People who fit amplifiers in cars and small boats run a heavy positive cable from the battery. That cable needs a fuse close to its source. We want a single in-line holder for one bolt-down strip fuse (the mini ANL kind), sold with a 60 A fuse in it. The buyer fits it at home with hand tools. They screw it to a panel, often bare metal, and connect the cables without a crimping tool. They must be able to see whether the fuse has blown without opening anything, and to change it with the battery disconnected.

It lives in boots, cabins and lockers, with vibration and sometimes damp air. It need not be watertight. Thinner cables are used with smaller fuses.

| Need | Target or limit |
|---|---|
| Yearly volume | 100,000 |
| Factory cost, with fuse | €2.20 at most |
| Closed size, without cables | 80 × 25 × 32 mm at most |
| Mass, with fuse | 75 g at most |
| Supply | 32 V DC; fault current 1 kA |
| Steady current | 60 A in air of 23 °C, on 13 or 21 mm² cable |
| Overload | opens within 10 min at 90 A |
| Fuse fixing | ISO 8820-5 strip fuse: M5 at 30 mm, slots 5.4 mm wide |
| Replacement fuses | up to 42 × 12 mm in plan |
| Copper cable | 21, 13, 8 and 5 mm² (4, 6, 8 and 10 AWG), up to 10 mm over the insulation |
| Tightening by hand | 3 N m at every fuse and cable clamp |
| Panel fixing | two 2.9 mm tapping screws; no live part may touch the panel |
| Touch protection | IP20, closed |
| Opening by hand | 10 to 40 N, no tool |

## Design

**What the current and the hex key ask for**

Two loads set the design. The first is 60 A without end: a joint of only 0.5 mΩ would make 60² × 0.0005 = 1.8 W, so every joint needs a hard metal clamp. The second is the key. At 3 N m an M5 screw pulls about 3 / (0.2 × 0.005) = 3,000 N and an M6 screw 2,500 N. Those forces must close inside metal, because plastic under them would creep and the joint would loosen. The plastic should only hold the metal in place and resist its turning.

So there are two metal blocks, each with a fuse seat and a cable clamp, on an insulating base under a clear cover.

**Getting from cable to fuse within 80 mm**

| Choice | Taken | Alternative, and why it loses |
|---|---|---|
| Cable end | bare strands under a set screw | Ring lugs need a crimping tool. At about 25 mm from stud to barrel end they take 30 + 2 × 25 = 80 mm before any wall |
| Fuse fixing | M5 screws into the blocks | Studs add two pieces and a nut spanner. These screws and the set screws share one 3 mm key |
| Block metal | cast zinc | Brass adds 27 % to about 40 g of blocks, some 11 g, which uses up the mass limit. It would also be milled or forged, against the cost aim |
| Block to base | a tenon with a toe, and one screw | A second screw would sit under the cable bore, where only 2.4 mm of metal is left for thread |

The fuse screws stand at 15 mm from the middle and the set screws at 24.8 mm. A 42 mm fuse ends at 21 mm, so the set screws stay reachable with the fuse in place. The two seats are 20 mm apart.

Zinc conducts about as well as common brass. Through about 16 mm of block at 100 mm² or more, the resistance is 0.064 µΩ·m × 16 mm / 100 mm² = 0.01 mΩ, or 0.04 W at 60 A.

**One bore for four cables**

The bore is 8.5 mm at its floor and 11 mm deep, with a 10.4 mm mouth for the insulation. It takes 21 mm² strands directly. For the thinner cables a reducer sleeve with a 5.8 mm bore slides in. A flat on the sleeve meets a flat roof in the bore, so the sleeve's window always faces the set screw. The roof also lengthens the M6 thread to 4.1 mm; a fully round bore would leave 3.5 mm at its crown.

With no cable in, the screw runs to 2.8 mm below the axis of a bore 2.9 mm in radius. Even 5 mm² strands are therefore squeezed. The instructions must say that 8 mm² cable takes a fuse of 40 A at most, and 5 mm² one of 30 A.

**Holding the blocks against 3 N m**

Each block has a 6.8 × 10 mm tenon in a window of the base. The block is set down, then slid 1 mm outward, so that a toe hooks under the deck at the cable's end. An M3 screw from below holds the other end. Its 9 mm washer spreads about 830 N (0.5 N m) over 54 mm², or 15 MPa.

If tenon and screw alone took the key's torque, 9 mm apart, each would carry 333 N. That is 65 MPa on the 3 × 1.7 mm of plastic at the screw's hole, slightly more than polycarbonate's yield of about 60 MPa. The saddle behind the block, the side ribs and friction have to share it. This is the tightest point of the base: their share has to be worked out before release, and if it is too small the deck must be thicker at the screw.

**Live metal above a bare panel**

The deck stands 5.4 mm high, so the M3 heads end 1.25 mm above the panel and the tenons 1.4 mm. A 0.5 mm insulating film closes the hollow underside, and the two mounting screws clamp it.

**A link that melts at a low temperature**

The strip is zinc, which melts at 385 °C. A copper link of equal resistance would have about a quarter of the section and would have to reach 1,085 °C inside a plastic shell. The link is 0.95 × 0.6 mm = 0.57 mm². Over at most 8 mm that is 0.064 × 8 / 0.57 = 0.9 mΩ, or 3.2 W when cold.

I estimate the link at about 155 °C at 60 A on 21 mm² cable, and opening in about 3 min at 90 A. Both are still to be tested.

Two identical shells snap together round the link. One end of the strip is a fork and the other has a side slot, so the fuse can be swung and drawn out under slackened screws.

**Cover**

The cover is clear, so a blown link shows through it and the shell. Four outward hooks catch 0.4 mm under ledges in the base. Their holding faces slope at 50° to the pull, so a firm pull frees them.

**Pieces and how they are made at 100,000 a year**

| Piece | Count | Material | Process, and what it asks |
|---|---|---|---|
| Base | 1 | PC V0 | injection moulding; hollow below for even walls, ledges formed from below |
| Liner | 1 | PC V0 film | die cutting; open notches, as closed holes would leave 2.1 mm webs |
| Block | 2 | zinc, nickel plated | die casting with a slide for bore and toe; drafted walls, threads tapped |
| Sleeve | 2 | zinc, nickel plated | die casting with a slide for the window; 1° taper like the bore |
| Fuse strip | 1 | zinc, nickel plated | die casting from one tab, so that no two metal fronts meet in the link |
| Fuse shell | 2 | polyphenylsulfone (PPSU) V0, clear blue | injection moulding, parted at the strip |
| Cover | 1 | PC, clear | injection moulding, polished, with two slides for the hooks |

Bought parts are two M5 × 6 button screws with captive spring washers, two M6 × 10 set screws, and two M3 × 8 button screws with locking patch and large washers. The spring washers keep pressure on the tabs as the zinc creeps.

**Order of assembly**

1. Set each block down, slide it outward and drive its M3 screw and washer from below.
2. Stick on the liner.
3. Push in the sleeves, flat upward, and run down the set screws.
4. Snap the shells round the strip and measure its resistance.
5. Lay the fuse on the seats, drive the M5 screws and snap on the cover.

**Check against the brief**

| Target | Verdict |
|---|---|
| Closed size | met: about 70.2 × 21.8 × 28 mm, of 80 × 25 × 32 mm |
| Mass | met: 65 g of 75 g |
| Volume | not shown: all made pieces are moulded, cast or die cut, but cavities and cycle times have to be worked out |
| Cost | not costed, so quotes must be summed against €2.20 before release; served by cast zinc and by blocks, sleeves and shells used in pairs |
| 60 A steady | to be tested, also on 13 mm² cable, for which I have no estimate |
| 90 A within 10 min | to be tested; 5 % of link section may move the time between about 95 and 330 s |
| 32 V, 1 kA break | to be tested |
| Fuse fixing | met: M5 at 30 mm, 4.8 mm engaged |
| 42 × 12 mm fuses | met: they end at 21 mm, the set screws begin at 21.8 mm; the blocks are 13.6 mm wide |
| Cables | met for fit: openings 10.4 mm; grip to be tested |
| 3 N m | open until the base's sum is done; then to be tested, for the base above all |
| Vibration, damp air | to be tested, above all the set screws and the tapped threads |
| Panel fixing and insulation | met: two 3.4 mm holes, film under all live metal |
| IP20 | to be tested with the standard finger; the largest opening, 10.4 × 11.1 mm without a cable, stops a 12.5 mm ball |
| Opening force | to be tested; estimate 20 to 30 N |

Weak spots, all still open:
- An overload of 125 to 150 % lasting minutes can soften a polycarbonate shell where it lies on the tabs, and a soft shell may not hold in the arc of a later short circuit. The shells are therefore of polyphenylsulfone, which costs more but stays hard to about 200 °C, some 70 K further. Whether that is enough is to be tested before release: the tabs' temperature has to be measured, at 90 A and at the highest current that the link carries without melting, which heats them longest. A fuse that has been through such an overload should still be changed, but its owner may not notice.
- At 180 A the link opens in an estimated 0.14 s, so a hard inrush may blow it. The client has yet to say what the amplifiers draw; a longer inrush needs a slower link.
- In an engine bay at 70 °C I estimate that the fuse carries only about 45 A for good. The instructions must say so.
- The set screws have no spring, so they need retightening at service. A buyer at home may forget that, and a slack clamp at 60 A can start a fire. The instructions sold with the holder must therefore ask for it, with the battery disconnected, after the first week and then every year, as is usual for such clamps. Whether that will do, or the clamp must get a spring, is a question to the client, not yet answered.

design.py (build123d, millimetres) builds the pieces and their assembly, and ends with product, the parts list, where each made piece names the folder of its shop programs. Its other words: bodies: what moves as one, the first standing still; joins: how the copies of a body hold; joints: a tree, each at 0 in the pose drawn; after: joints that move first; holds_by: the pair that keeps a setting, or hand, or load; loose: taken away before the rest moves; order: each copy with the way it comes from, and how far; show: about six seconds of the product at work; comes_out: pulls right out; beside: lies by the product; yearly: how many are made in a year; spec: the ratings, loads, sizes and flows of such a product; turn: leaves its place by turning; tools: tool points with their payload.

FILE: design.py
"""Single-way mini ANL fuse holder, 32 V, with a 60 A fuse."""
from math import radians, tan

from build123d import *


DRAFT, PLAY = 1, 0.1
PITCH = {3: 0.5, 5: 0.8, 6: 1}

# Mates: strip fuse 30 (ISO 8820-5) on strip holder 30, with M5 screws in place of studs
FUSE_PITCH, FUSE_THREAD, FUSE_SLOT = 30, 5, 5.4

# Plan of base and cover: a round nose at -x, a blunt tail at +x; corners are (x, y, radius)
HALF_W, TAIL_X, TAIL_ARC, EDGE_R = 10.9, 35.3, 40, 2
NOSE = (-35.3, 0, 25)
FLANK = [(-33.8, 8.7, 6), (-24.5, HALF_W, 30), (25, HALF_W, 50), (38, 9.2, 0)]

# Base
RIM_Z, DECK_Z, RIM_W = 5.2, 5.4, 2
SKIRT, UNDER_Z, WEB = 1.1, 3.7, 1  # hollow underside
LINER_T = 0.5  # self-adhesive film that shuts the live screws and tenons off from the panel
CRADLE_W, CRADLE_T, CRADLE_Z, CABLE_D = 13.8, 1.4, 11.5, 10.4
SADDLE_W, SADDLE_Z = 12.8, 10
RIB_T, RIB_H, SIDE_RIB_X, SIDE_RIB_L, END_RIB_L = 1.2, 1.2, 25.3, 3.6, 7
CATCH_X, LEDGE_Y, SLOT_L, SLOT_W = 19.3, 9.1, 6.6, 1.9
MOUNT_Y, WELL_D, WELL_FLOOR = 5.8, 6.6, 2.2
SCREW_HOLE = 3.4  # for M3 and for 2.9 mm tapping screws
MARK_X, MARK_Y, MARK_D, MARK_DEPTH = 8, 6.4, 3.4, 0.1

# Terminal block: x from the middle of the holder, z from its foot
SEAT_X, FOOT_X, FACE_X, BLOCK_W, BLOCK_H = 10, 15.3, 31.5, 13.6, 15
SLOPE_Z0, SLOPE_Z1, KNEE_R, BEVEL, BLOCK_R, BLOCK_DRAFT = 2.5, 10.8, 3, 1.7, 0.4, 0.5
BORE_Z, MOUTH_D, MOUTH_L = 6.8, 10.4, 2.1
BORE_D, BORE_L = 8.5, 11  # at its floor, for 4 AWG cable
BORE_FLAT = 3.7  # a flat roof keys the sleeve and lengthens the set screw's thread
SET_X, SET_THREAD, SET_SINK = 24.8, 6, 6.7
SET_L, SET_POINT = 10, 4
FUSE_TAP_L, FUSE_SCREW_L = 6, 6  # thread lengths
FUSE_HEAD = (9, 2.3, 3)  # across, high, key
FIX_X, FIX_THREAD, FIX_TAP_L, FIX_L = 18, 3, 6.3, 8  # screw from below
FIX_HEAD = (5.7, 1.65, 2)  # ISO 7380 M3
FIX_WASHER = (9, 3.2, 0.8)  # ISO 7093 M3: 15 MPa on the deck at 0.5 N m
CORE_Y, CORE_D, CORE_H = 4.1, 2.8, 8
TENON_X, TENON_L, TENON_W, TENON_H, TENON_R, TENON_WALL, ROOT_R = 27, 6.8, 10, 4, 1, 1.8, 0.3  # takes the hex key's 3 N m into the base
TOE_L, TOE_W, TOE_LEAD = 1, 7, 0.2  # slides under the deck and holds the cable's end down

# Reducer sleeve for 6 to 10 AWG cable; the 60 A fuse wants 6 or 4 AWG, 8 AWG takes a fuse of 40 A at most, 10 AWG one of 30 A
SLEEVE_MOUTH = 6.8
SLEEVE_L, SLEEVE_BORE, SLEEVE_LEAD = 8.8, 5.8, 0.3
SET_TIP = 2.8  # below the cable's axis with no cable in

# Fuse: a shell's z from the face of the strip
FUSE_L, FUSE_W, STRIP_T, TIP_R, HEEL_R = 41, 11.2, 0.6, 1.3, 4.5
LINK_L, LINK_W, LINK_R = 8, 0.95, 2  # 1 milliohm; on 4 AWG in air of 23 C it is 155 C at 60 A and melts in 3 min at 90 A
BODY_L, STEP_Z, HUMP_FOOT, HUMP_TOP, ROOF_Z, BODY_EDGE = 15.6, 2.3, 9.6, 7.8, 4.1, 0.3
ROOM_L, ROOM_TOP, ROOM_W, ROOM_H = 8.8, 6.6, 6.6, 2.9
CHANNEL_L, CHANNEL_W, CHANNEL_H = 13.6, 3.8, 1.1
PIN_X, PIN_Y, PIN_D, PIN_HOLE, PIN_H = 6, 3.5, 1.4, 1.5, 2.2  # pin length
LATCH_W, LATCH_T, LATCH_L, WINDOW_W, WINDOW_L = 4.6, 1.1, 3.9, 1.7, 2.7
RELIEF, BARB, BARB_L = 1, 0.3, 1.6  # 3.7 of free length: the loop strains 3.6 % at most as it passes the barb
BARB_Z = WINDOW_L - STRIP_T - PLAY
WASHER = (8.8, 4.6, 0.6)  # conical spring washer, drawn pressed flat
NECK_D, NECK_L = 4.3, 0.8  # the thread is rolled after the washer is on, so the washer lifts with its screw

# Cover: z from its rim
COVER_H, COVER_WALL, COVER_DRAFT, SWEEP_R = 22.2, 1.5, 0.5, 13.5
PANEL_W, PANEL_H, PANEL_END, PANEL_R = 14, 0.6, -30.5, 2.5
BAND_W, HOOK_L, HOOK_T, BEAD, BEAD_R = 5.8, 3.2, 1, 0.6, 0.3
HOLD_ANGLE = 50  # of a bead's holding face to the pull
COVER_AT = (-14.8, 24.3)

SEAT_Z, AXIS_Z = DECK_Z + BLOCK_H, DECK_Z + BORE_Z
SLEEVE_X = FACE_X - BORE_L
TAPER = tan(radians(DRAFT))
DRILL_POINT = 0.3  # of a drill's diameter
ENDS = (Rot(Z=0), Rot(Z=180))
MOUNTS, FIXINGS = [(0, MOUNT_Y), (0, -MOUNT_Y)], [(FIX_X, 0), (-FIX_X, 0)]
ALONG_BORE = Rot(0, 90, 180)
STANDING = (Align.CENTER, Align.CENTER, Align.MIN)

GAP_Y, GAP_IN, GAP_OUT, GAP_R = FUSE_SLOT / 2, (FUSE_PITCH - FUSE_SLOT) / 2, (FUSE_PITCH + FUSE_SLOT) / 2, FUSE_SLOT / 2 - PLAY
STRIP_OUTLINE = [  # a fork at +x, a hook with a side slot at -x
    (-FUSE_L / 2, -FUSE_W / 2, HEEL_R), (FUSE_L / 2, -FUSE_W / 2, TIP_R / 2), (FUSE_L / 2, -GAP_Y, TIP_R),
    (GAP_IN, -GAP_Y, GAP_R), (GAP_IN, GAP_Y, GAP_R), (FUSE_L / 2, GAP_Y, TIP_R), (FUSE_L / 2, FUSE_W / 2, TIP_R / 2),
    (-GAP_IN, FUSE_W / 2, GAP_R), (-GAP_IN, -GAP_Y, GAP_R), (-GAP_OUT, -GAP_Y, GAP_R),
    (-GAP_OUT, FUSE_W / 2, TIP_R), (-FUSE_L / 2, FUSE_W / 2, TIP_R)]
LINK_NOTCHES = [[(-s * LINK_L / 2, s * LINK_W / 2, LINK_R), (s * LINK_L / 2, s * LINK_W / 2, LINK_R),
                 (s * LINK_L / 2, s * (FUSE_W + STRIP_T) / 2, 0), (-s * LINK_L / 2, s * (FUSE_W + STRIP_T) / 2, 0)] for s in (1, -1)]


def rounded(corners):
    """A polygon whose corners (x, y, radius) are rounded."""
    with BuildSketch() as shape:
        Polygon(*[c[:2] for c in corners], align=None)
        for x, y, radius in corners:
            if radius:
                fillet(shape.vertices().sort_by_distance((x, y, 0))[0], radius)
    return shape.sketch


def plan(inset=0, corner=EDGE_R):
    """The outline of base and cover, drawn in by inset."""
    with BuildSketch() as shape:
        add(rounded([NOSE, *[(x, -y, r) for x, y, r in FLANK], *FLANK[::-1]]))
        with Locations(Location((TAIL_X - TAIL_ARC, 0), 180)):
            Circle(TAIL_ARC, mode=Mode.INTERSECT)
        if inset:
            offset(amount=-inset, kind=Kind.INTERSECTION)
        if corner:
            fillet(shape.vertices().sort_by(Axis.X)[-2:], corner - inset)
    return shape.sketch


def tenon(grow=0, slide=0):
    """The outline of a block's tenon at its tip, drawn out inward by slide."""
    with BuildSketch() as shape:
        with Locations((TENON_X - slide / 2, 0)):
            RectangleRounded(TENON_L + slide + 2 * grow, TENON_W + 2 * grow, max(TENON_R + grow, BLOCK_R))
    return shape.sketch


def bore(play=0):
    """The cable bore's outline at its floor; its flat roof lies at +x."""
    with BuildSketch() as shape:
        Circle(BORE_D / 2 - play)
        split(bisect_by=Plane.YZ.offset(BORE_FLAT - play), keep=Keep.BOTTOM)
    return shape.sketch


def drafted(outline, floor, top, angle):
    """An outline from floor to top, its walls leaning in by angle."""
    with BuildPart() as body:
        with BuildSketch(Plane.XY.offset(floor)):
            add(outline)
        extrude(amount=top - floor)
        draft(body.faces().sort_by(Axis.Z)[1:-1], Plane.XY.offset(floor), angle)
    return body.part


def make_base():
    # Hollow underside: two ribs flank the tenons, and the liner lies on them and on the mounting bosses
    with BuildPart() as hollow:
        add(drafted(plan(SKIRT), 0, UNDER_Z, DRAFT / 2))
        with BuildSketch(Plane.XY.offset(UNDER_Z)):
            with GridLocations(0, TENON_W + 2 * PLAY + RIB_T, 1, 2):
                Rectangle(3 * TAIL_X, RIB_T)
        extrude(amount=LINER_T - UNDER_Z, taper=DRAFT / 2, mode=Mode.SUBTRACT)
        with Locations(Pos(Z=LINER_T)), Locations(*MOUNTS):
            Cone(WELL_D / 2 + WEB, WELL_D / 2 + WEB + UNDER_Z * TAPER, UNDER_Z, align=STANDING, mode=Mode.SUBTRACT)
    with BuildPart() as base:
        # Platform; its end walls rise as cradles for the cables
        add(drafted(plan(), 0, CRADLE_Z, DRAFT))
        with BuildSketch(Plane.XY.offset(RIM_Z)):
            with Locations((0, HALF_W + CRADLE_W / 2), (0, -HALF_W - CRADLE_W / 2)):
                Rectangle(3 * TAIL_X, 2 * HALF_W)
        extrude(amount=CRADLE_Z, taper=-DRAFT, mode=Mode.SUBTRACT)
        add(drafted(plan(CRADLE_T), RIM_Z, CRADLE_Z, -DRAFT / 2), mode=Mode.SUBTRACT)
        # A saddle behind each cradle locates its block
        with BuildSketch(Plane.XY.offset(RIM_Z)):
            add(plan(CRADLE_T / 2))
            Rectangle(3 * TAIL_X, SADDLE_W, mode=Mode.INTERSECT)
        extrude(amount=SADDLE_Z - RIM_Z, taper=DRAFT)
        with BuildSketch(Plane.XY.offset(RIM_Z)):
            Rectangle(2 * FACE_X, 2 * HALF_W)
        extrude(amount=CRADLE_Z, taper=-DRAFT, mode=Mode.SUBTRACT)
        extrude(Pos(Z=RIM_Z) * plan(RIM_W, 0), DECK_Z - RIM_Z)
        with Locations((0, 0, CRADLE_Z)):
            Cylinder(CABLE_D / 2, 3 * TAIL_X, rotation=(0, 90, 0), mode=Mode.SUBTRACT)
        # Ribs guide the blocks, which are set down at the end ribs and slid outward
        with BuildSketch(Plane.XY.offset(RIM_Z)):
            with GridLocations(2 * SIDE_RIB_X, BLOCK_W + RIB_T, 2, 2):
                RectangleRounded(SIDE_RIB_L, RIB_T, RIB_T / 4)
            with GridLocations(2 * (FOOT_X - TOE_L - PLAY) - RIB_T, 0, 2, 1):
                RectangleRounded(RIB_T, END_RIB_L, RIB_T / 4)
        extrude(amount=DECK_Z + RIB_H - RIM_Z, taper=DRAFT)
        add(hollow.part, mode=Mode.SUBTRACT)
        # Windows for the blocks' tenons
        for end in ENDS:
            add(end * drafted(tenon(PLAY, TOE_L), UNDER_Z, DECK_Z, -DRAFT), mode=Mode.SUBTRACT)
            chamfer(base.edges(Select.LAST).group_by(Axis.Z)[-1], ROOT_R)
        with Locations(Pos(Z=WELL_FLOOR)), Locations(*MOUNTS):
            Cone(WELL_D / 2 - (DECK_Z - WELL_FLOOR) * TAPER, WELL_D / 2, DECK_Z - WELL_FLOOR, align=STANDING, mode=Mode.SUBTRACT)
        with Locations(*MOUNTS, *FIXINGS):
            Hole(SCREW_HOLE / 2)
        # Slots for the cover's hooks, and four shallow round marks
        with Locations((0, 0, UNDER_Z)), GridLocations(2 * CATCH_X, 2 * LEDGE_Y - SLOT_W, 2, 2):
            Box(SLOT_L, SLOT_W, DECK_Z - UNDER_Z, align=STANDING, mode=Mode.SUBTRACT)
        with Locations((0, 0, DECK_Z)), GridLocations(2 * MARK_X, 2 * MARK_Y, 2, 2):
            Hole(MARK_D / 2, MARK_DEPTH)
    return base.part


def liner_outline():
    return plan(SKIRT + 2 * PLAY)


def make_liner():
    """The mounting screws pass through its notches and clamp it."""
    with BuildPart() as liner:
        with BuildSketch():
            add(liner_outline())
            for x, y in MOUNTS:
                SlotCenterPoint((x, 2 * y), (x, y), SCREW_HOLE, mode=Mode.SUBTRACT)
        extrude(amount=LINER_T)
    return liner.part


def tap_drill(thread, tap_l):
    """Diameter and depth of the drilled hole for a blind thread."""
    return thread - PITCH[thread], tap_l + 1.5 * PITCH[thread]


def make_block(tapped=True):
    with BuildPart() as cable_bore:
        add(drafted(bore(), 0, BORE_L, -DRAFT))
        fillet(cable_bore.edges().group_by(Axis.Z)[0], BLOCK_R)
        # A wider mouth takes the insulation
        with BuildSketch(Plane.XZ):
            step = BORE_L - MOUTH_L
            add(rounded([(0, step, 0), (MOUTH_D / 2 - 2 * MOUTH_L * TAPER, step, BLOCK_R), (MOUTH_D / 2, BORE_L, 0), (0, BORE_L, 0)]))
        revolve()
    with BuildPart() as block:
        with BuildSketch(Plane.XY.offset(BLOCK_H)):
            with Locations((FACE_X / 2, 0)):
                RectangleRounded(FACE_X, BLOCK_W, BLOCK_R)
        extrude(amount=BLOCK_H, dir=(0, 0, -1), taper=BLOCK_DRAFT)
        # The seat overhangs the foot, and the edge above the bore is bevelled
        with BuildSketch(Plane.XZ):
            add(rounded([(0, 0, 0), (FOOT_X + SLOPE_Z0 * TAPER, 0, 0), (FOOT_X, SLOPE_Z0, KNEE_R),
                         (SEAT_X + (BLOCK_H - SLOPE_Z1) * TAPER, SLOPE_Z1, KNEE_R), (SEAT_X, BLOCK_H, 0), (0, BLOCK_H, 0)]))
            Polygon((FACE_X, BLOCK_H - BEVEL), (FACE_X, BLOCK_H), (FACE_X - BEVEL, BLOCK_H), align=None)
        extrude(amount=BLOCK_W, both=True, mode=Mode.SUBTRACT)
        fillet(block.edges().filter_by_position(Axis.X, 0, FOOT_X + PLAY).filter_by(Axis.Y, reverse=True), BLOCK_R)
        add(Pos(SLEEVE_X, 0, BORE_Z) * ALONG_BORE * cable_bore.part, mode=Mode.SUBTRACT)
        # Two pockets core out the foot
        with Locations((FIX_X, CORE_Y), (FIX_X, -CORE_Y)):
            Cone(CORE_D / 2, CORE_D / 2 - 2 * CORE_H * TAPER, CORE_H, align=STANDING, mode=Mode.SUBTRACT)
        fillet(block.edges(Select.LAST).group_by(Axis.Z)[-1], BLOCK_R)
        # Hollow tenon under the bore, with its toe
        add(drafted(tenon(), -TENON_H, 0, -DRAFT))
        add(drafted(tenon(-TENON_WALL), -TENON_H, 0, 3 * DRAFT), mode=Mode.SUBTRACT)
        roots = block.edges().filter_by_position(Axis.Z, -PLAY, PLAY).filter_by_position(Axis.X, TENON_X - TENON_L / 2 - PLAY, TENON_X + TENON_L / 2 + PLAY)
        fillet(roots.filter_by_position(Axis.Y, -TENON_W / 2 - PLAY, TENON_W / 2 + PLAY), ROOT_R)
        with BuildSketch(Plane.XZ):
            heel, top = TENON_X + TENON_L / 2, UNDER_Z - DECK_Z - PLAY / 2
            Polygon((heel, -TENON_H), (heel + TOE_L, -TENON_H), (heel + TOE_L, top - TOE_LEAD), (heel + TOE_L - TOE_LEAD, top), (heel, top), align=None)
        extrude(amount=TOE_W / 2, both=True)
        if tapped:
            with Locations((SET_X, 0, BLOCK_H)):
                CounterSinkHole(SET_THREAD / 2, SET_SINK / 2, BLOCK_H - BORE_Z, 90)
            for place, thread, tap_l in ((Pos(FUSE_PITCH / 2, 0, BLOCK_H), FUSE_THREAD, FUSE_TAP_L), (Pos(FIX_X, 0) * Rot(X=180), FIX_THREAD, FIX_TAP_L)):
                d, depth = tap_drill(thread, tap_l)
                with Locations(place):
                    Hole(thread / 2, tap_l)
                    Hole(d / 2, depth)
                    with Locations(Pos(Z=-depth) * Rot(X=180)):
                        Cone(d / 2, 0, DRILL_POINT * d, align=STANDING, mode=Mode.SUBTRACT)
    return block.part


def sleeve_window():
    """The room for the set screw; it runs past the axis and ends in the shape of the screw's point, so that the thinnest cable is gripped."""
    r, point = SET_THREAD / 2 + PLAY, SET_POINT / 2 + PLAY
    with BuildPart() as window:
        with BuildSketch(Plane.XZ):
            Polygon((0, 0), (point, 0), (r, r - point), (r + BORE_D * TAPER, BORE_D), (0, BORE_D), align=None)
        revolve()
    return Location((-SET_TIP, 0, SET_X - SLEEVE_X), (0, 90, 0)) * window.part


def make_sleeve():
    """Along z from its inner end, tapered and flatted like the block's bore; the set screw enters from +x."""
    with BuildPart() as sleeve:
        add(drafted(bore(PLAY), 0, SLEEVE_L, -DRAFT))
        chamfer(sleeve.edges().group_by(Axis.Z)[0], SLEEVE_LEAD)
        # The bore is drafted to both ends, and a funnel gathers the strands
        with BuildSketch(Plane.XZ):
            r, waist, funnel = SLEEVE_BORE / 2, SET_X - SLEEVE_X, (SLEEVE_MOUTH - SLEEVE_BORE) / 2
            Polygon((0, 0), (r + waist * TAPER, 0), (r, waist), (r + waist * TAPER, SLEEVE_L - funnel), (SLEEVE_MOUTH / 2, SLEEVE_L), (0, SLEEVE_L), align=None)
        revolve(mode=Mode.SUBTRACT)
        add(sleeve_window(), mode=Mode.SUBTRACT)
    return sleeve.part


def make_fuse_strip():
    with BuildPart() as strip:
        with BuildSketch():
            add(rounded(STRIP_OUTLINE))
            for notch in LINK_NOTCHES:
                add(rounded(notch), mode=Mode.SUBTRACT)
            with GridLocations(2 * PIN_X, 2 * PIN_Y, 2, 2):
                Circle(PIN_HOLE / 2, mode=Mode.SUBTRACT)
        extrude(amount=STRIP_T)
    return strip.part


def latch_window():
    """The window of a shell's loop, which runs up the wall as a groove."""
    with BuildPart() as window:
        with BuildSketch(Plane.XY.offset(-WINDOW_L)):
            with Locations((0, -FUSE_W / 2)):
                Rectangle(WINDOW_W, 2 * LATCH_T)
        extrude(amount=2 * ROOF_Z, taper=-DRAFT)
    return window.part


def make_fuse_shell():
    """Two alike close over the strip: the loop of each, at -y, snaps over the barb of the other."""
    wall_y = FUSE_W / 2 - LATCH_T - PLAY
    with BuildPart() as shell:
        with BuildSketch():
            RectangleRounded(BODY_L, FUSE_W, BODY_EDGE)
        extrude(amount=ROOF_Z, taper=DRAFT)
        with BuildSketch(Plane.XZ):
            Polygon((HUMP_FOOT / 2, STEP_Z), (BODY_L, STEP_Z), (BODY_L, ROOF_Z), (HUMP_TOP / 2, ROOF_Z), align=None)
            mirror(about=Plane.YZ)
        extrude(amount=FUSE_W, both=True, mode=Mode.SUBTRACT)
        chamfer(shell.edges().group_by(Axis.Z)[-1], BODY_EDGE)
        # The arc chamber is longer than the link, and a channel keeps the plastic off the tabs' warm middle
        with BuildSketch():
            Rectangle(ROOM_L, ROOM_W)
        with BuildSketch(Plane.XY.offset(ROOM_H)):
            Rectangle(ROOM_TOP, ROOM_W - 2 * ROOM_H * TAPER)
        loft(ruled=True, mode=Mode.SUBTRACT)
        with BuildSketch():
            Rectangle(CHANNEL_L, CHANNEL_W)
        extrude(amount=CHANNEL_H, taper=DRAFT, mode=Mode.SUBTRACT)
        # The loop springs from a relief in the wall, with a rounded root
        with BuildSketch():
            with Locations((0, -FUSE_W / 2)):
                Rectangle(LINK_L - 2 * PLAY, FUSE_W - ROOM_W / 2)
        extrude(amount=RELIEF, taper=DRAFT, mode=Mode.SUBTRACT)
        with BuildSketch(Plane.XY.offset(RELIEF)):
            with Locations((0, (LATCH_T - FUSE_W) / 2 + RELIEF * TAPER)):
                Rectangle(LATCH_W, LATCH_T)
        extrude(amount=-LATCH_L - RELIEF, taper=DRAFT / 2)
        fillet(shell.edges().sort_by_distance((0, -wall_y, RELIEF))[0], ROOT_R)
        add(latch_window(), mode=Mode.SUBTRACT)
        # Recess and barb for the other loop, and a lip that shuts the chamber beside the link
        with BuildSketch():
            with Locations((0, wall_y + LATCH_T)):
                Rectangle(LATCH_W + 2 * PLAY, 2 * LATCH_T)
        extrude(amount=ROOF_Z, taper=-DRAFT, mode=Mode.SUBTRACT)
        with BuildSketch(Plane.YZ):
            crest = wall_y + PLAY + BARB
            Polygon((wall_y - PLAY, BARB_Z - BARB_L), (crest, BARB_Z - BARB), (crest, BARB_Z), (wall_y - PLAY, BARB_Z), align=None)
        extrude(amount=WINDOW_W / 2 - PLAY, both=True)
        with BuildSketch():
            with Locations((0, (wall_y + ROOM_W / 2) / 2)):
                Rectangle(LINK_L - 4 * PLAY, wall_y - ROOM_W / 2)
        extrude(amount=2 * PLAY - STRIP_T - RELIEF, taper=DRAFT)
        # Two pins pass through the strip into the other half's holes
        with Locations((PIN_X, PIN_Y, -PIN_H), (-PIN_X, -PIN_Y, -PIN_H)):
            Cylinder(PIN_D / 2, PIN_H, align=STANDING)
        with Locations((PIN_X, -PIN_Y), (-PIN_X, PIN_Y)):
            Hole(PIN_HOLE / 2)
    return shell.part


def roof_edges(part):
    """The edges round the roof of a body that sweeps down to its tail."""
    rim, *_, top = part.faces().sort_by(Axis.Z)
    edges = [e for face in (top, *part.faces().sort_by(Axis.X)[-2:]) for e in face.edges()]
    return [e for e in edges if edges.count(e) == 1 and e not in rim.edges()]


def dome(inset):
    """The cover's body, drawn in by inset: it sweeps down to the tail in a large arc, and so does its raised panel."""
    with BuildPart() as body:
        extrude(plan(inset, 0), COVER_H - inset, taper=COVER_DRAFT)
        fillet(body.edges().group_by(Axis.Z)[-1].sort_by(Axis.X)[-1], SWEEP_R - inset)
        fillet(roof_edges(body), EDGE_R - inset)
    with BuildPart() as panel:
        with BuildSketch():
            with Locations((PANEL_END + TAIL_X, 0)):
                RectangleRounded(2 * (TAIL_X - inset), PANEL_W - 2 * inset, PANEL_R - inset)
        extrude(amount=2 * COVER_H, taper=COVER_DRAFT)
        add(Pos(PANEL_H, 0, PANEL_H) * body.part, mode=Mode.INTERSECT)
        fillet(roof_edges(panel), EDGE_R - inset)
    return body.part + panel.part


def cable_notches():
    """The room that cradles and cables take from the cover's ends; the arch is on the cable's axis."""
    with BuildPart() as notches:
        with BuildSketch(Plane.YZ):
            Trapezoid(CRADLE_W + 4 * PLAY, CRADLE_Z - RIM_Z + 2 * PLAY, 90 - DRAFT, align=(Align.CENTER, Align.MIN))
            Rectangle(CABLE_D, AXIS_Z - RIM_Z, align=(Align.CENTER, Align.MIN))
            with Locations((0, AXIS_Z - RIM_Z)):
                Circle(CABLE_D / 2)
        extrude(amount=2 * TAIL_X, both=True)
    return notches.part


def make_cover():
    hook_y, ledge_z = LEDGE_Y - PLAY, UNDER_Z - RIM_Z
    with BuildPart() as room:
        add(dome(COVER_WALL))
        # Four bands stiffen the walls above the hooks
        with BuildSketch():
            with GridLocations(2 * CATCH_X, 2 * (hook_y - HOOK_T + EDGE_R), 2, 2):
                Rectangle(BAND_W, 2 * EDGE_R)
        extrude(amount=COVER_H, taper=-COVER_DRAFT, mode=Mode.SUBTRACT)
    with BuildPart() as cover:
        add(dome(0))
        add([room.part, cable_notches()], mode=Mode.SUBTRACT)
        # Hooks: a round bead with a lead-in catches 0.4 under the base's rim, and lets go at a firm pull
        with BuildSketch(Plane.YZ.offset(-CATCH_X), Plane.YZ.offset(CATCH_X)):
            add(rounded([(hook_y - HOOK_T, 0, 0), (hook_y - HOOK_T, -HOOK_L, BEAD_R), (hook_y, -HOOK_L, BEAD_R),
                         (hook_y + BEAD, ledge_z - BEAD / tan(radians(HOLD_ANGLE)), BEAD_R), (hook_y, ledge_z, 0), (hook_y, 0, 0)]))
            mirror(about=Plane.YZ)
        extrude(amount=BAND_W / 2, both=True)
    return cover.part


def socket(screw, top, across_flats, depth):
    with BuildPart() as part:
        add(screw)
        with BuildSketch(Plane.XY.offset(top)):
            hexagon = RegularPolygon(across_flats / 2, 6, major_radius=False)
        extrude(amount=-depth, mode=Mode.SUBTRACT)
        with Locations(Pos(Z=top) * Rot(X=180)):
            Cone(hexagon.radius + PLAY / 2, 0, hexagon.radius, align=STANDING, mode=Mode.SUBTRACT)
    return part.part


def button_screw(d, length, across, high, across_flats):
    head, crown, tip = across / 2, 0.4 * d, 0.12 * d
    with BuildPart() as screw:
        with BuildSketch(Plane.XZ):
            with BuildLine():
                rim = Polyline((crown, high), (0, high), (0, -length), (d / 2 - tip, -length), (d / 2, tip - length), (d / 2, 0), (head, 0), (head, 0.15 * high))
                RadiusArc(rim @ 1, rim @ 0, -d)
            make_face()
        revolve()
    return socket(screw.part, high, across_flats, 0.7 * high)


def make_fuse_screw():
    with BuildPart() as screw:
        add(button_screw(FUSE_THREAD, FUSE_SCREW_L, *FUSE_HEAD))
        with BuildSketch():
            Circle(FUSE_THREAD)
            Circle(NECK_D / 2, mode=Mode.SUBTRACT)
        extrude(amount=-NECK_L, mode=Mode.SUBTRACT)
    return screw.part


def make_block_screw():
    """A nylon patch keeps this live screw from shaking out"""
    return button_screw(FIX_THREAD, FIX_L, *FIX_HEAD)


def make_set_screw():
    """ISO 4026 M6."""
    with BuildPart() as screw:
        Cylinder(SET_THREAD / 2, SET_L, align=(Align.CENTER, Align.CENTER, Align.MAX))
        chamfer(screw.edges().sort_by(Axis.Z)[0], (SET_THREAD - SET_POINT) / 2)
    return socket(screw.part, 0, 3, 3.5)


def make_washer(outside, hole, thickness):
    with BuildPart() as washer:
        Cylinder(outside / 2, thickness, align=STANDING)
        Hole(hole / 2)
    return washer.part


if __name__ == "__main__":
    block, sleeve, shell, washer = make_block(), make_sleeve(), make_fuse_shell(), make_washer(*WASHER)
    fuse_screw, set_screw, block_screw, block_washer = make_fuse_screw(), make_set_screw(), make_block_screw(), make_washer(*FIX_WASHER)
    assembly = Compound(children=[
        Location() * make_base(),  # Base-1
        *[end * Pos(Z=DECK_Z) * block for end in ENDS],  # Block
        *[end * Pos(FIX_X, 0, UNDER_Z - FIX_WASHER[2]) * block_washer for end in ENDS],  # Block washer
        *[end * Location((FIX_X, 0, UNDER_Z - FIX_WASHER[2]), (180, 0, 0)) * block_screw for end in ENDS],  # Block screw
        Location() * make_liner(),  # Liner-1
        *[end * Pos(SLEEVE_X, 0, AXIS_Z) * ALONG_BORE * sleeve for end in ENDS],  # Sleeve
        *[end * Pos(SET_X, 0, AXIS_Z - SET_TIP + SET_L) * set_screw for end in ENDS],  # Set screw
        Location((0, 0, SEAT_Z)) * make_fuse_strip(),  # Fuse strip-1
        Location((0, 0, SEAT_Z), (180, 0, 0)) * shell,  # Fuse shell-1
        Location((0, 0, SEAT_Z + STRIP_T)) * shell,  # Fuse shell-2
        *[end * Pos(FUSE_PITCH / 2, 0, SEAT_Z + STRIP_T) * washer for end in ENDS],  # Washer
        *[end * Pos(FUSE_PITCH / 2, 0, SEAT_Z + STRIP_T + WASHER[2]) * fuse_screw for end in ENDS],  # Fuse screw
        Location((*COVER_AT, HOOK_L), (0, 0, 180)) * make_cover(),  # Cover-1
    ])

UP, DOWN = [0, 0, 1], [0, 0, -1]
CLAMP_OPEN, SLACK, SWING = 6 * 360, 2 * 360, 22  # degrees
COVER_LIFT = 28
SEMS = f"button-head sems screw M{FUSE_THREAD}x{FUSE_SCREW_L} with captive conical washer"
product = {
    "name": "Single-way mini ANL fuse holder",
    "yearly": 100000,
    "pieces": {
        "Base": {"folder": "base", "material": "PC V0", "finish": "black plastic"},
        "Liner": {"folder": "liner", "material": "PC V0", "finish": "black plastic"},
        "Cover": {"folder": "cover", "material": "PC", "finish": "#a4a4bc clear"},
        "Block": {"folder": "block", "material": "zinc", "finish": "nickel", "threads": [
            {"male": False, "d": d, "pitch": PITCH[d], "from": [x, 0, z0], "to": [x, 0, z1]} for d, x, z0, z1 in (
                (SET_THREAD, SET_X, BLOCK_H, BORE_Z + BORE_FLAT),
                (FUSE_THREAD, FUSE_PITCH / 2, BLOCK_H, BLOCK_H - FUSE_TAP_L), (FIX_THREAD, FIX_X, 0, FIX_TAP_L))]},
        "Sleeve": {"folder": "sleeve", "material": "zinc", "finish": "nickel"},
        "Fuse strip": {"folder": "fuse_strip", "material": "zinc", "finish": "nickel"},
        "Fuse shell": {"folder": "fuse_shell", "material": "PPSU V0", "finish": "#0066d6 clear"},
        "Fuse screw": {"bought": SEMS, "material": "bolt steel 23MnB4", "finish": "nickel", "grams": 1.6, "threads": [
            {"male": True, "d": FUSE_THREAD, "pitch": PITCH[FUSE_THREAD], "from": [0, 0, -NECK_L], "to": [0, 0, -FUSE_SCREW_L]}]},
        "Washer": {"bought": SEMS, "material": "spring steel", "finish": "nickel", "grams": 0.2},
        "Set screw": {"bought": f"ISO4026 M{SET_THREAD}x{SET_L}", "finish": "nickel"},
        "Block screw": {"bought": f"ISO7380 M{FIX_THREAD}x{FIX_L} with locking patch", "finish": "zinc steel"},
        "Block washer": {"bought": f"large washer ISO 7093 M{FIX_THREAD}", "material": "steel DC01", "finish": "zinc steel", "grams": 0.35},
    },
    "bodies": {
        "holder": ["Base-1"],
        "cover": ["Cover-1"],
        "fuse": ["Fuse strip-1", "Fuse shell-1", "Fuse shell-2"],
        **{f"set screw {n}": [f"Set screw-{n}"] for n in (1, 2)},
        **{f"fuse screw {n}": [f"Fuse screw-{n}", f"Washer-{n}"] for n in (1, 2)},
    },
    "joins": [["Fuse shell-1", "Fuse shell-2", "snap"], ["Liner-1", "Base-1", "glue"]],
    "joints": [
        # At 0 the screw rests on its sleeve; cables of 10 to 4 AWG (the last without the sleeve) stop it 0.8 to 2.4 higher
        *[{"name": f"cable clamp {n}", "type": "screw", "on": "holder", "moves": f"set screw {n}", "at": [x, 0, SEAT_Z], "axis": UP,
           "pitch": PITCH[SET_THREAD], "range": [0, 360 * (SEAT_Z - AXIS_Z + SET_TIP) / PITCH[SET_THREAD]], "comes_out": True} for n, x in ((1, SET_X), (2, -SET_X))],
        *[{"name": f"fuse clamp {n}", "type": "screw", "on": "holder", "moves": f"fuse screw {n}", "at": [x, 0, SEAT_Z], "axis": UP,
           "pitch": PITCH[FUSE_THREAD], "range": [0, 360 * FUSE_SCREW_L / PITCH[FUSE_THREAD]], "comes_out": True} for n, x in ((1, FUSE_PITCH / 2), (2, -FUSE_PITCH / 2))],
        # The fork also slides on its screw: swung and drawn in turn, the fuse comes right off
        {"name": "fuse", "type": "hinge", "on": "holder", "moves": "fuse", "at": [FUSE_PITCH / 2, 0, SEAT_Z], "axis": UP, "range": [0, SWING],
         "after": {"fuse clamp 1": SLACK, "fuse clamp 2": SLACK}, "holds_by": ["Fuse strip-1", "Block-1"]},
        {"name": "cover", "type": "turn-slide", "on": "holder", "moves": "cover", "at": [COVER_AT[0] / 2, COVER_AT[1] / 2, 0], "axis": UP,
         "range": {"slide": [0, COVER_LIFT], "turn": [0, 180]}, "after": {"cover.slide": COVER_LIFT}, "loose": True},
    ],
    "show": [
        {"move": {"cable clamp 1": CLAMP_OPEN, "cable clamp 2": CLAMP_OPEN, "fuse clamp 1": SLACK, "fuse clamp 2": SLACK}, "seconds": 1.2},
        {"move": {"fuse": SWING}, "seconds": 0.7},
        {"move": {"fuse": 0}, "seconds": 0.7},
        {"move": {"cable clamp 1": 0, "cable clamp 2": 0, "fuse clamp 1": 0, "fuse clamp 2": 0}, "seconds": 1.2},
        {"move": {"cover.slide": COVER_LIFT}, "seconds": 0.7},
        {"move": {"cover.turn": 180}, "seconds": 1},
        {"move": {"cover.slide": RIM_Z}, "seconds": 0.8},
        {"move": {"cover.slide": RIM_Z - HOOK_L}, "seconds": 0.3},
    ],
    "beside": ["Cover-1"],
    "order": [
        {"put": ["Base-1"]},
        {"put": ["Block-1"], "path": [[-TOE_L, 0, 0], [0, 0, 12]]},
        {"put": ["Block-2"], "path": [[TOE_L, 0, 0], [0, 0, 12]]},
        {"put": ["Block washer-1", "Block washer-2"], "from": DOWN, "travel": 6},
        {"put": ["Block screw-1", "Block screw-2"], "from": DOWN, "travel": 14},
        {"put": ["Liner-1"], "from": DOWN, "travel": 3},
        {"put": ["Sleeve-1"], "from": [1, 0, 0], "travel": 16},
        {"put": ["Sleeve-2"], "from": [-1, 0, 0], "travel": 16},
        {"put": ["Set screw-1", "Set screw-2"], "from": UP, "travel": 14},
        {"group": "fuse", "steps": [
            {"put": ["Fuse strip-1"]},
            {"put": ["Fuse shell-1"], "from": DOWN, "travel": 9},
            {"put": ["Fuse shell-2"], "from": UP, "travel": 9}]},
        {"put": ["@fuse"], "from": UP, "travel": 10},
        *[{"put": [f"Fuse screw-{n}", f"Washer-{n}"], "from": UP, "travel": 12} for n in (1, 2)],
        {"put": ["Cover-1"], "from": UP, "travel": COVER_LIFT},
    ],
    "spec": {
        "mates": [["Block-1", "strip holder 30", [0, 0, SEAT_Z], UP], ["Fuse strip-1", "strip fuse 30"]],
        # With both screws out the fuse lifts off; its slots also let it swing clear once they are slackened
        "swap": {"pull": UP, "grip": "Fuse shell-2", "release": ["fuse clamp 1", "fuse clamp 2"], "live": False, "tools": True},
        "loads": [{"joint": "fuse clamp 1", "newton_metres": 3}, {"joint": "cable clamp 1", "newton_metres": 3}],
        "volts": 32, "amps": 60, "hz": 0, "ka": 1, "watts_lost": 4.9, "cooling": "AN", "ip": 20, "grams": 65,
    },
}
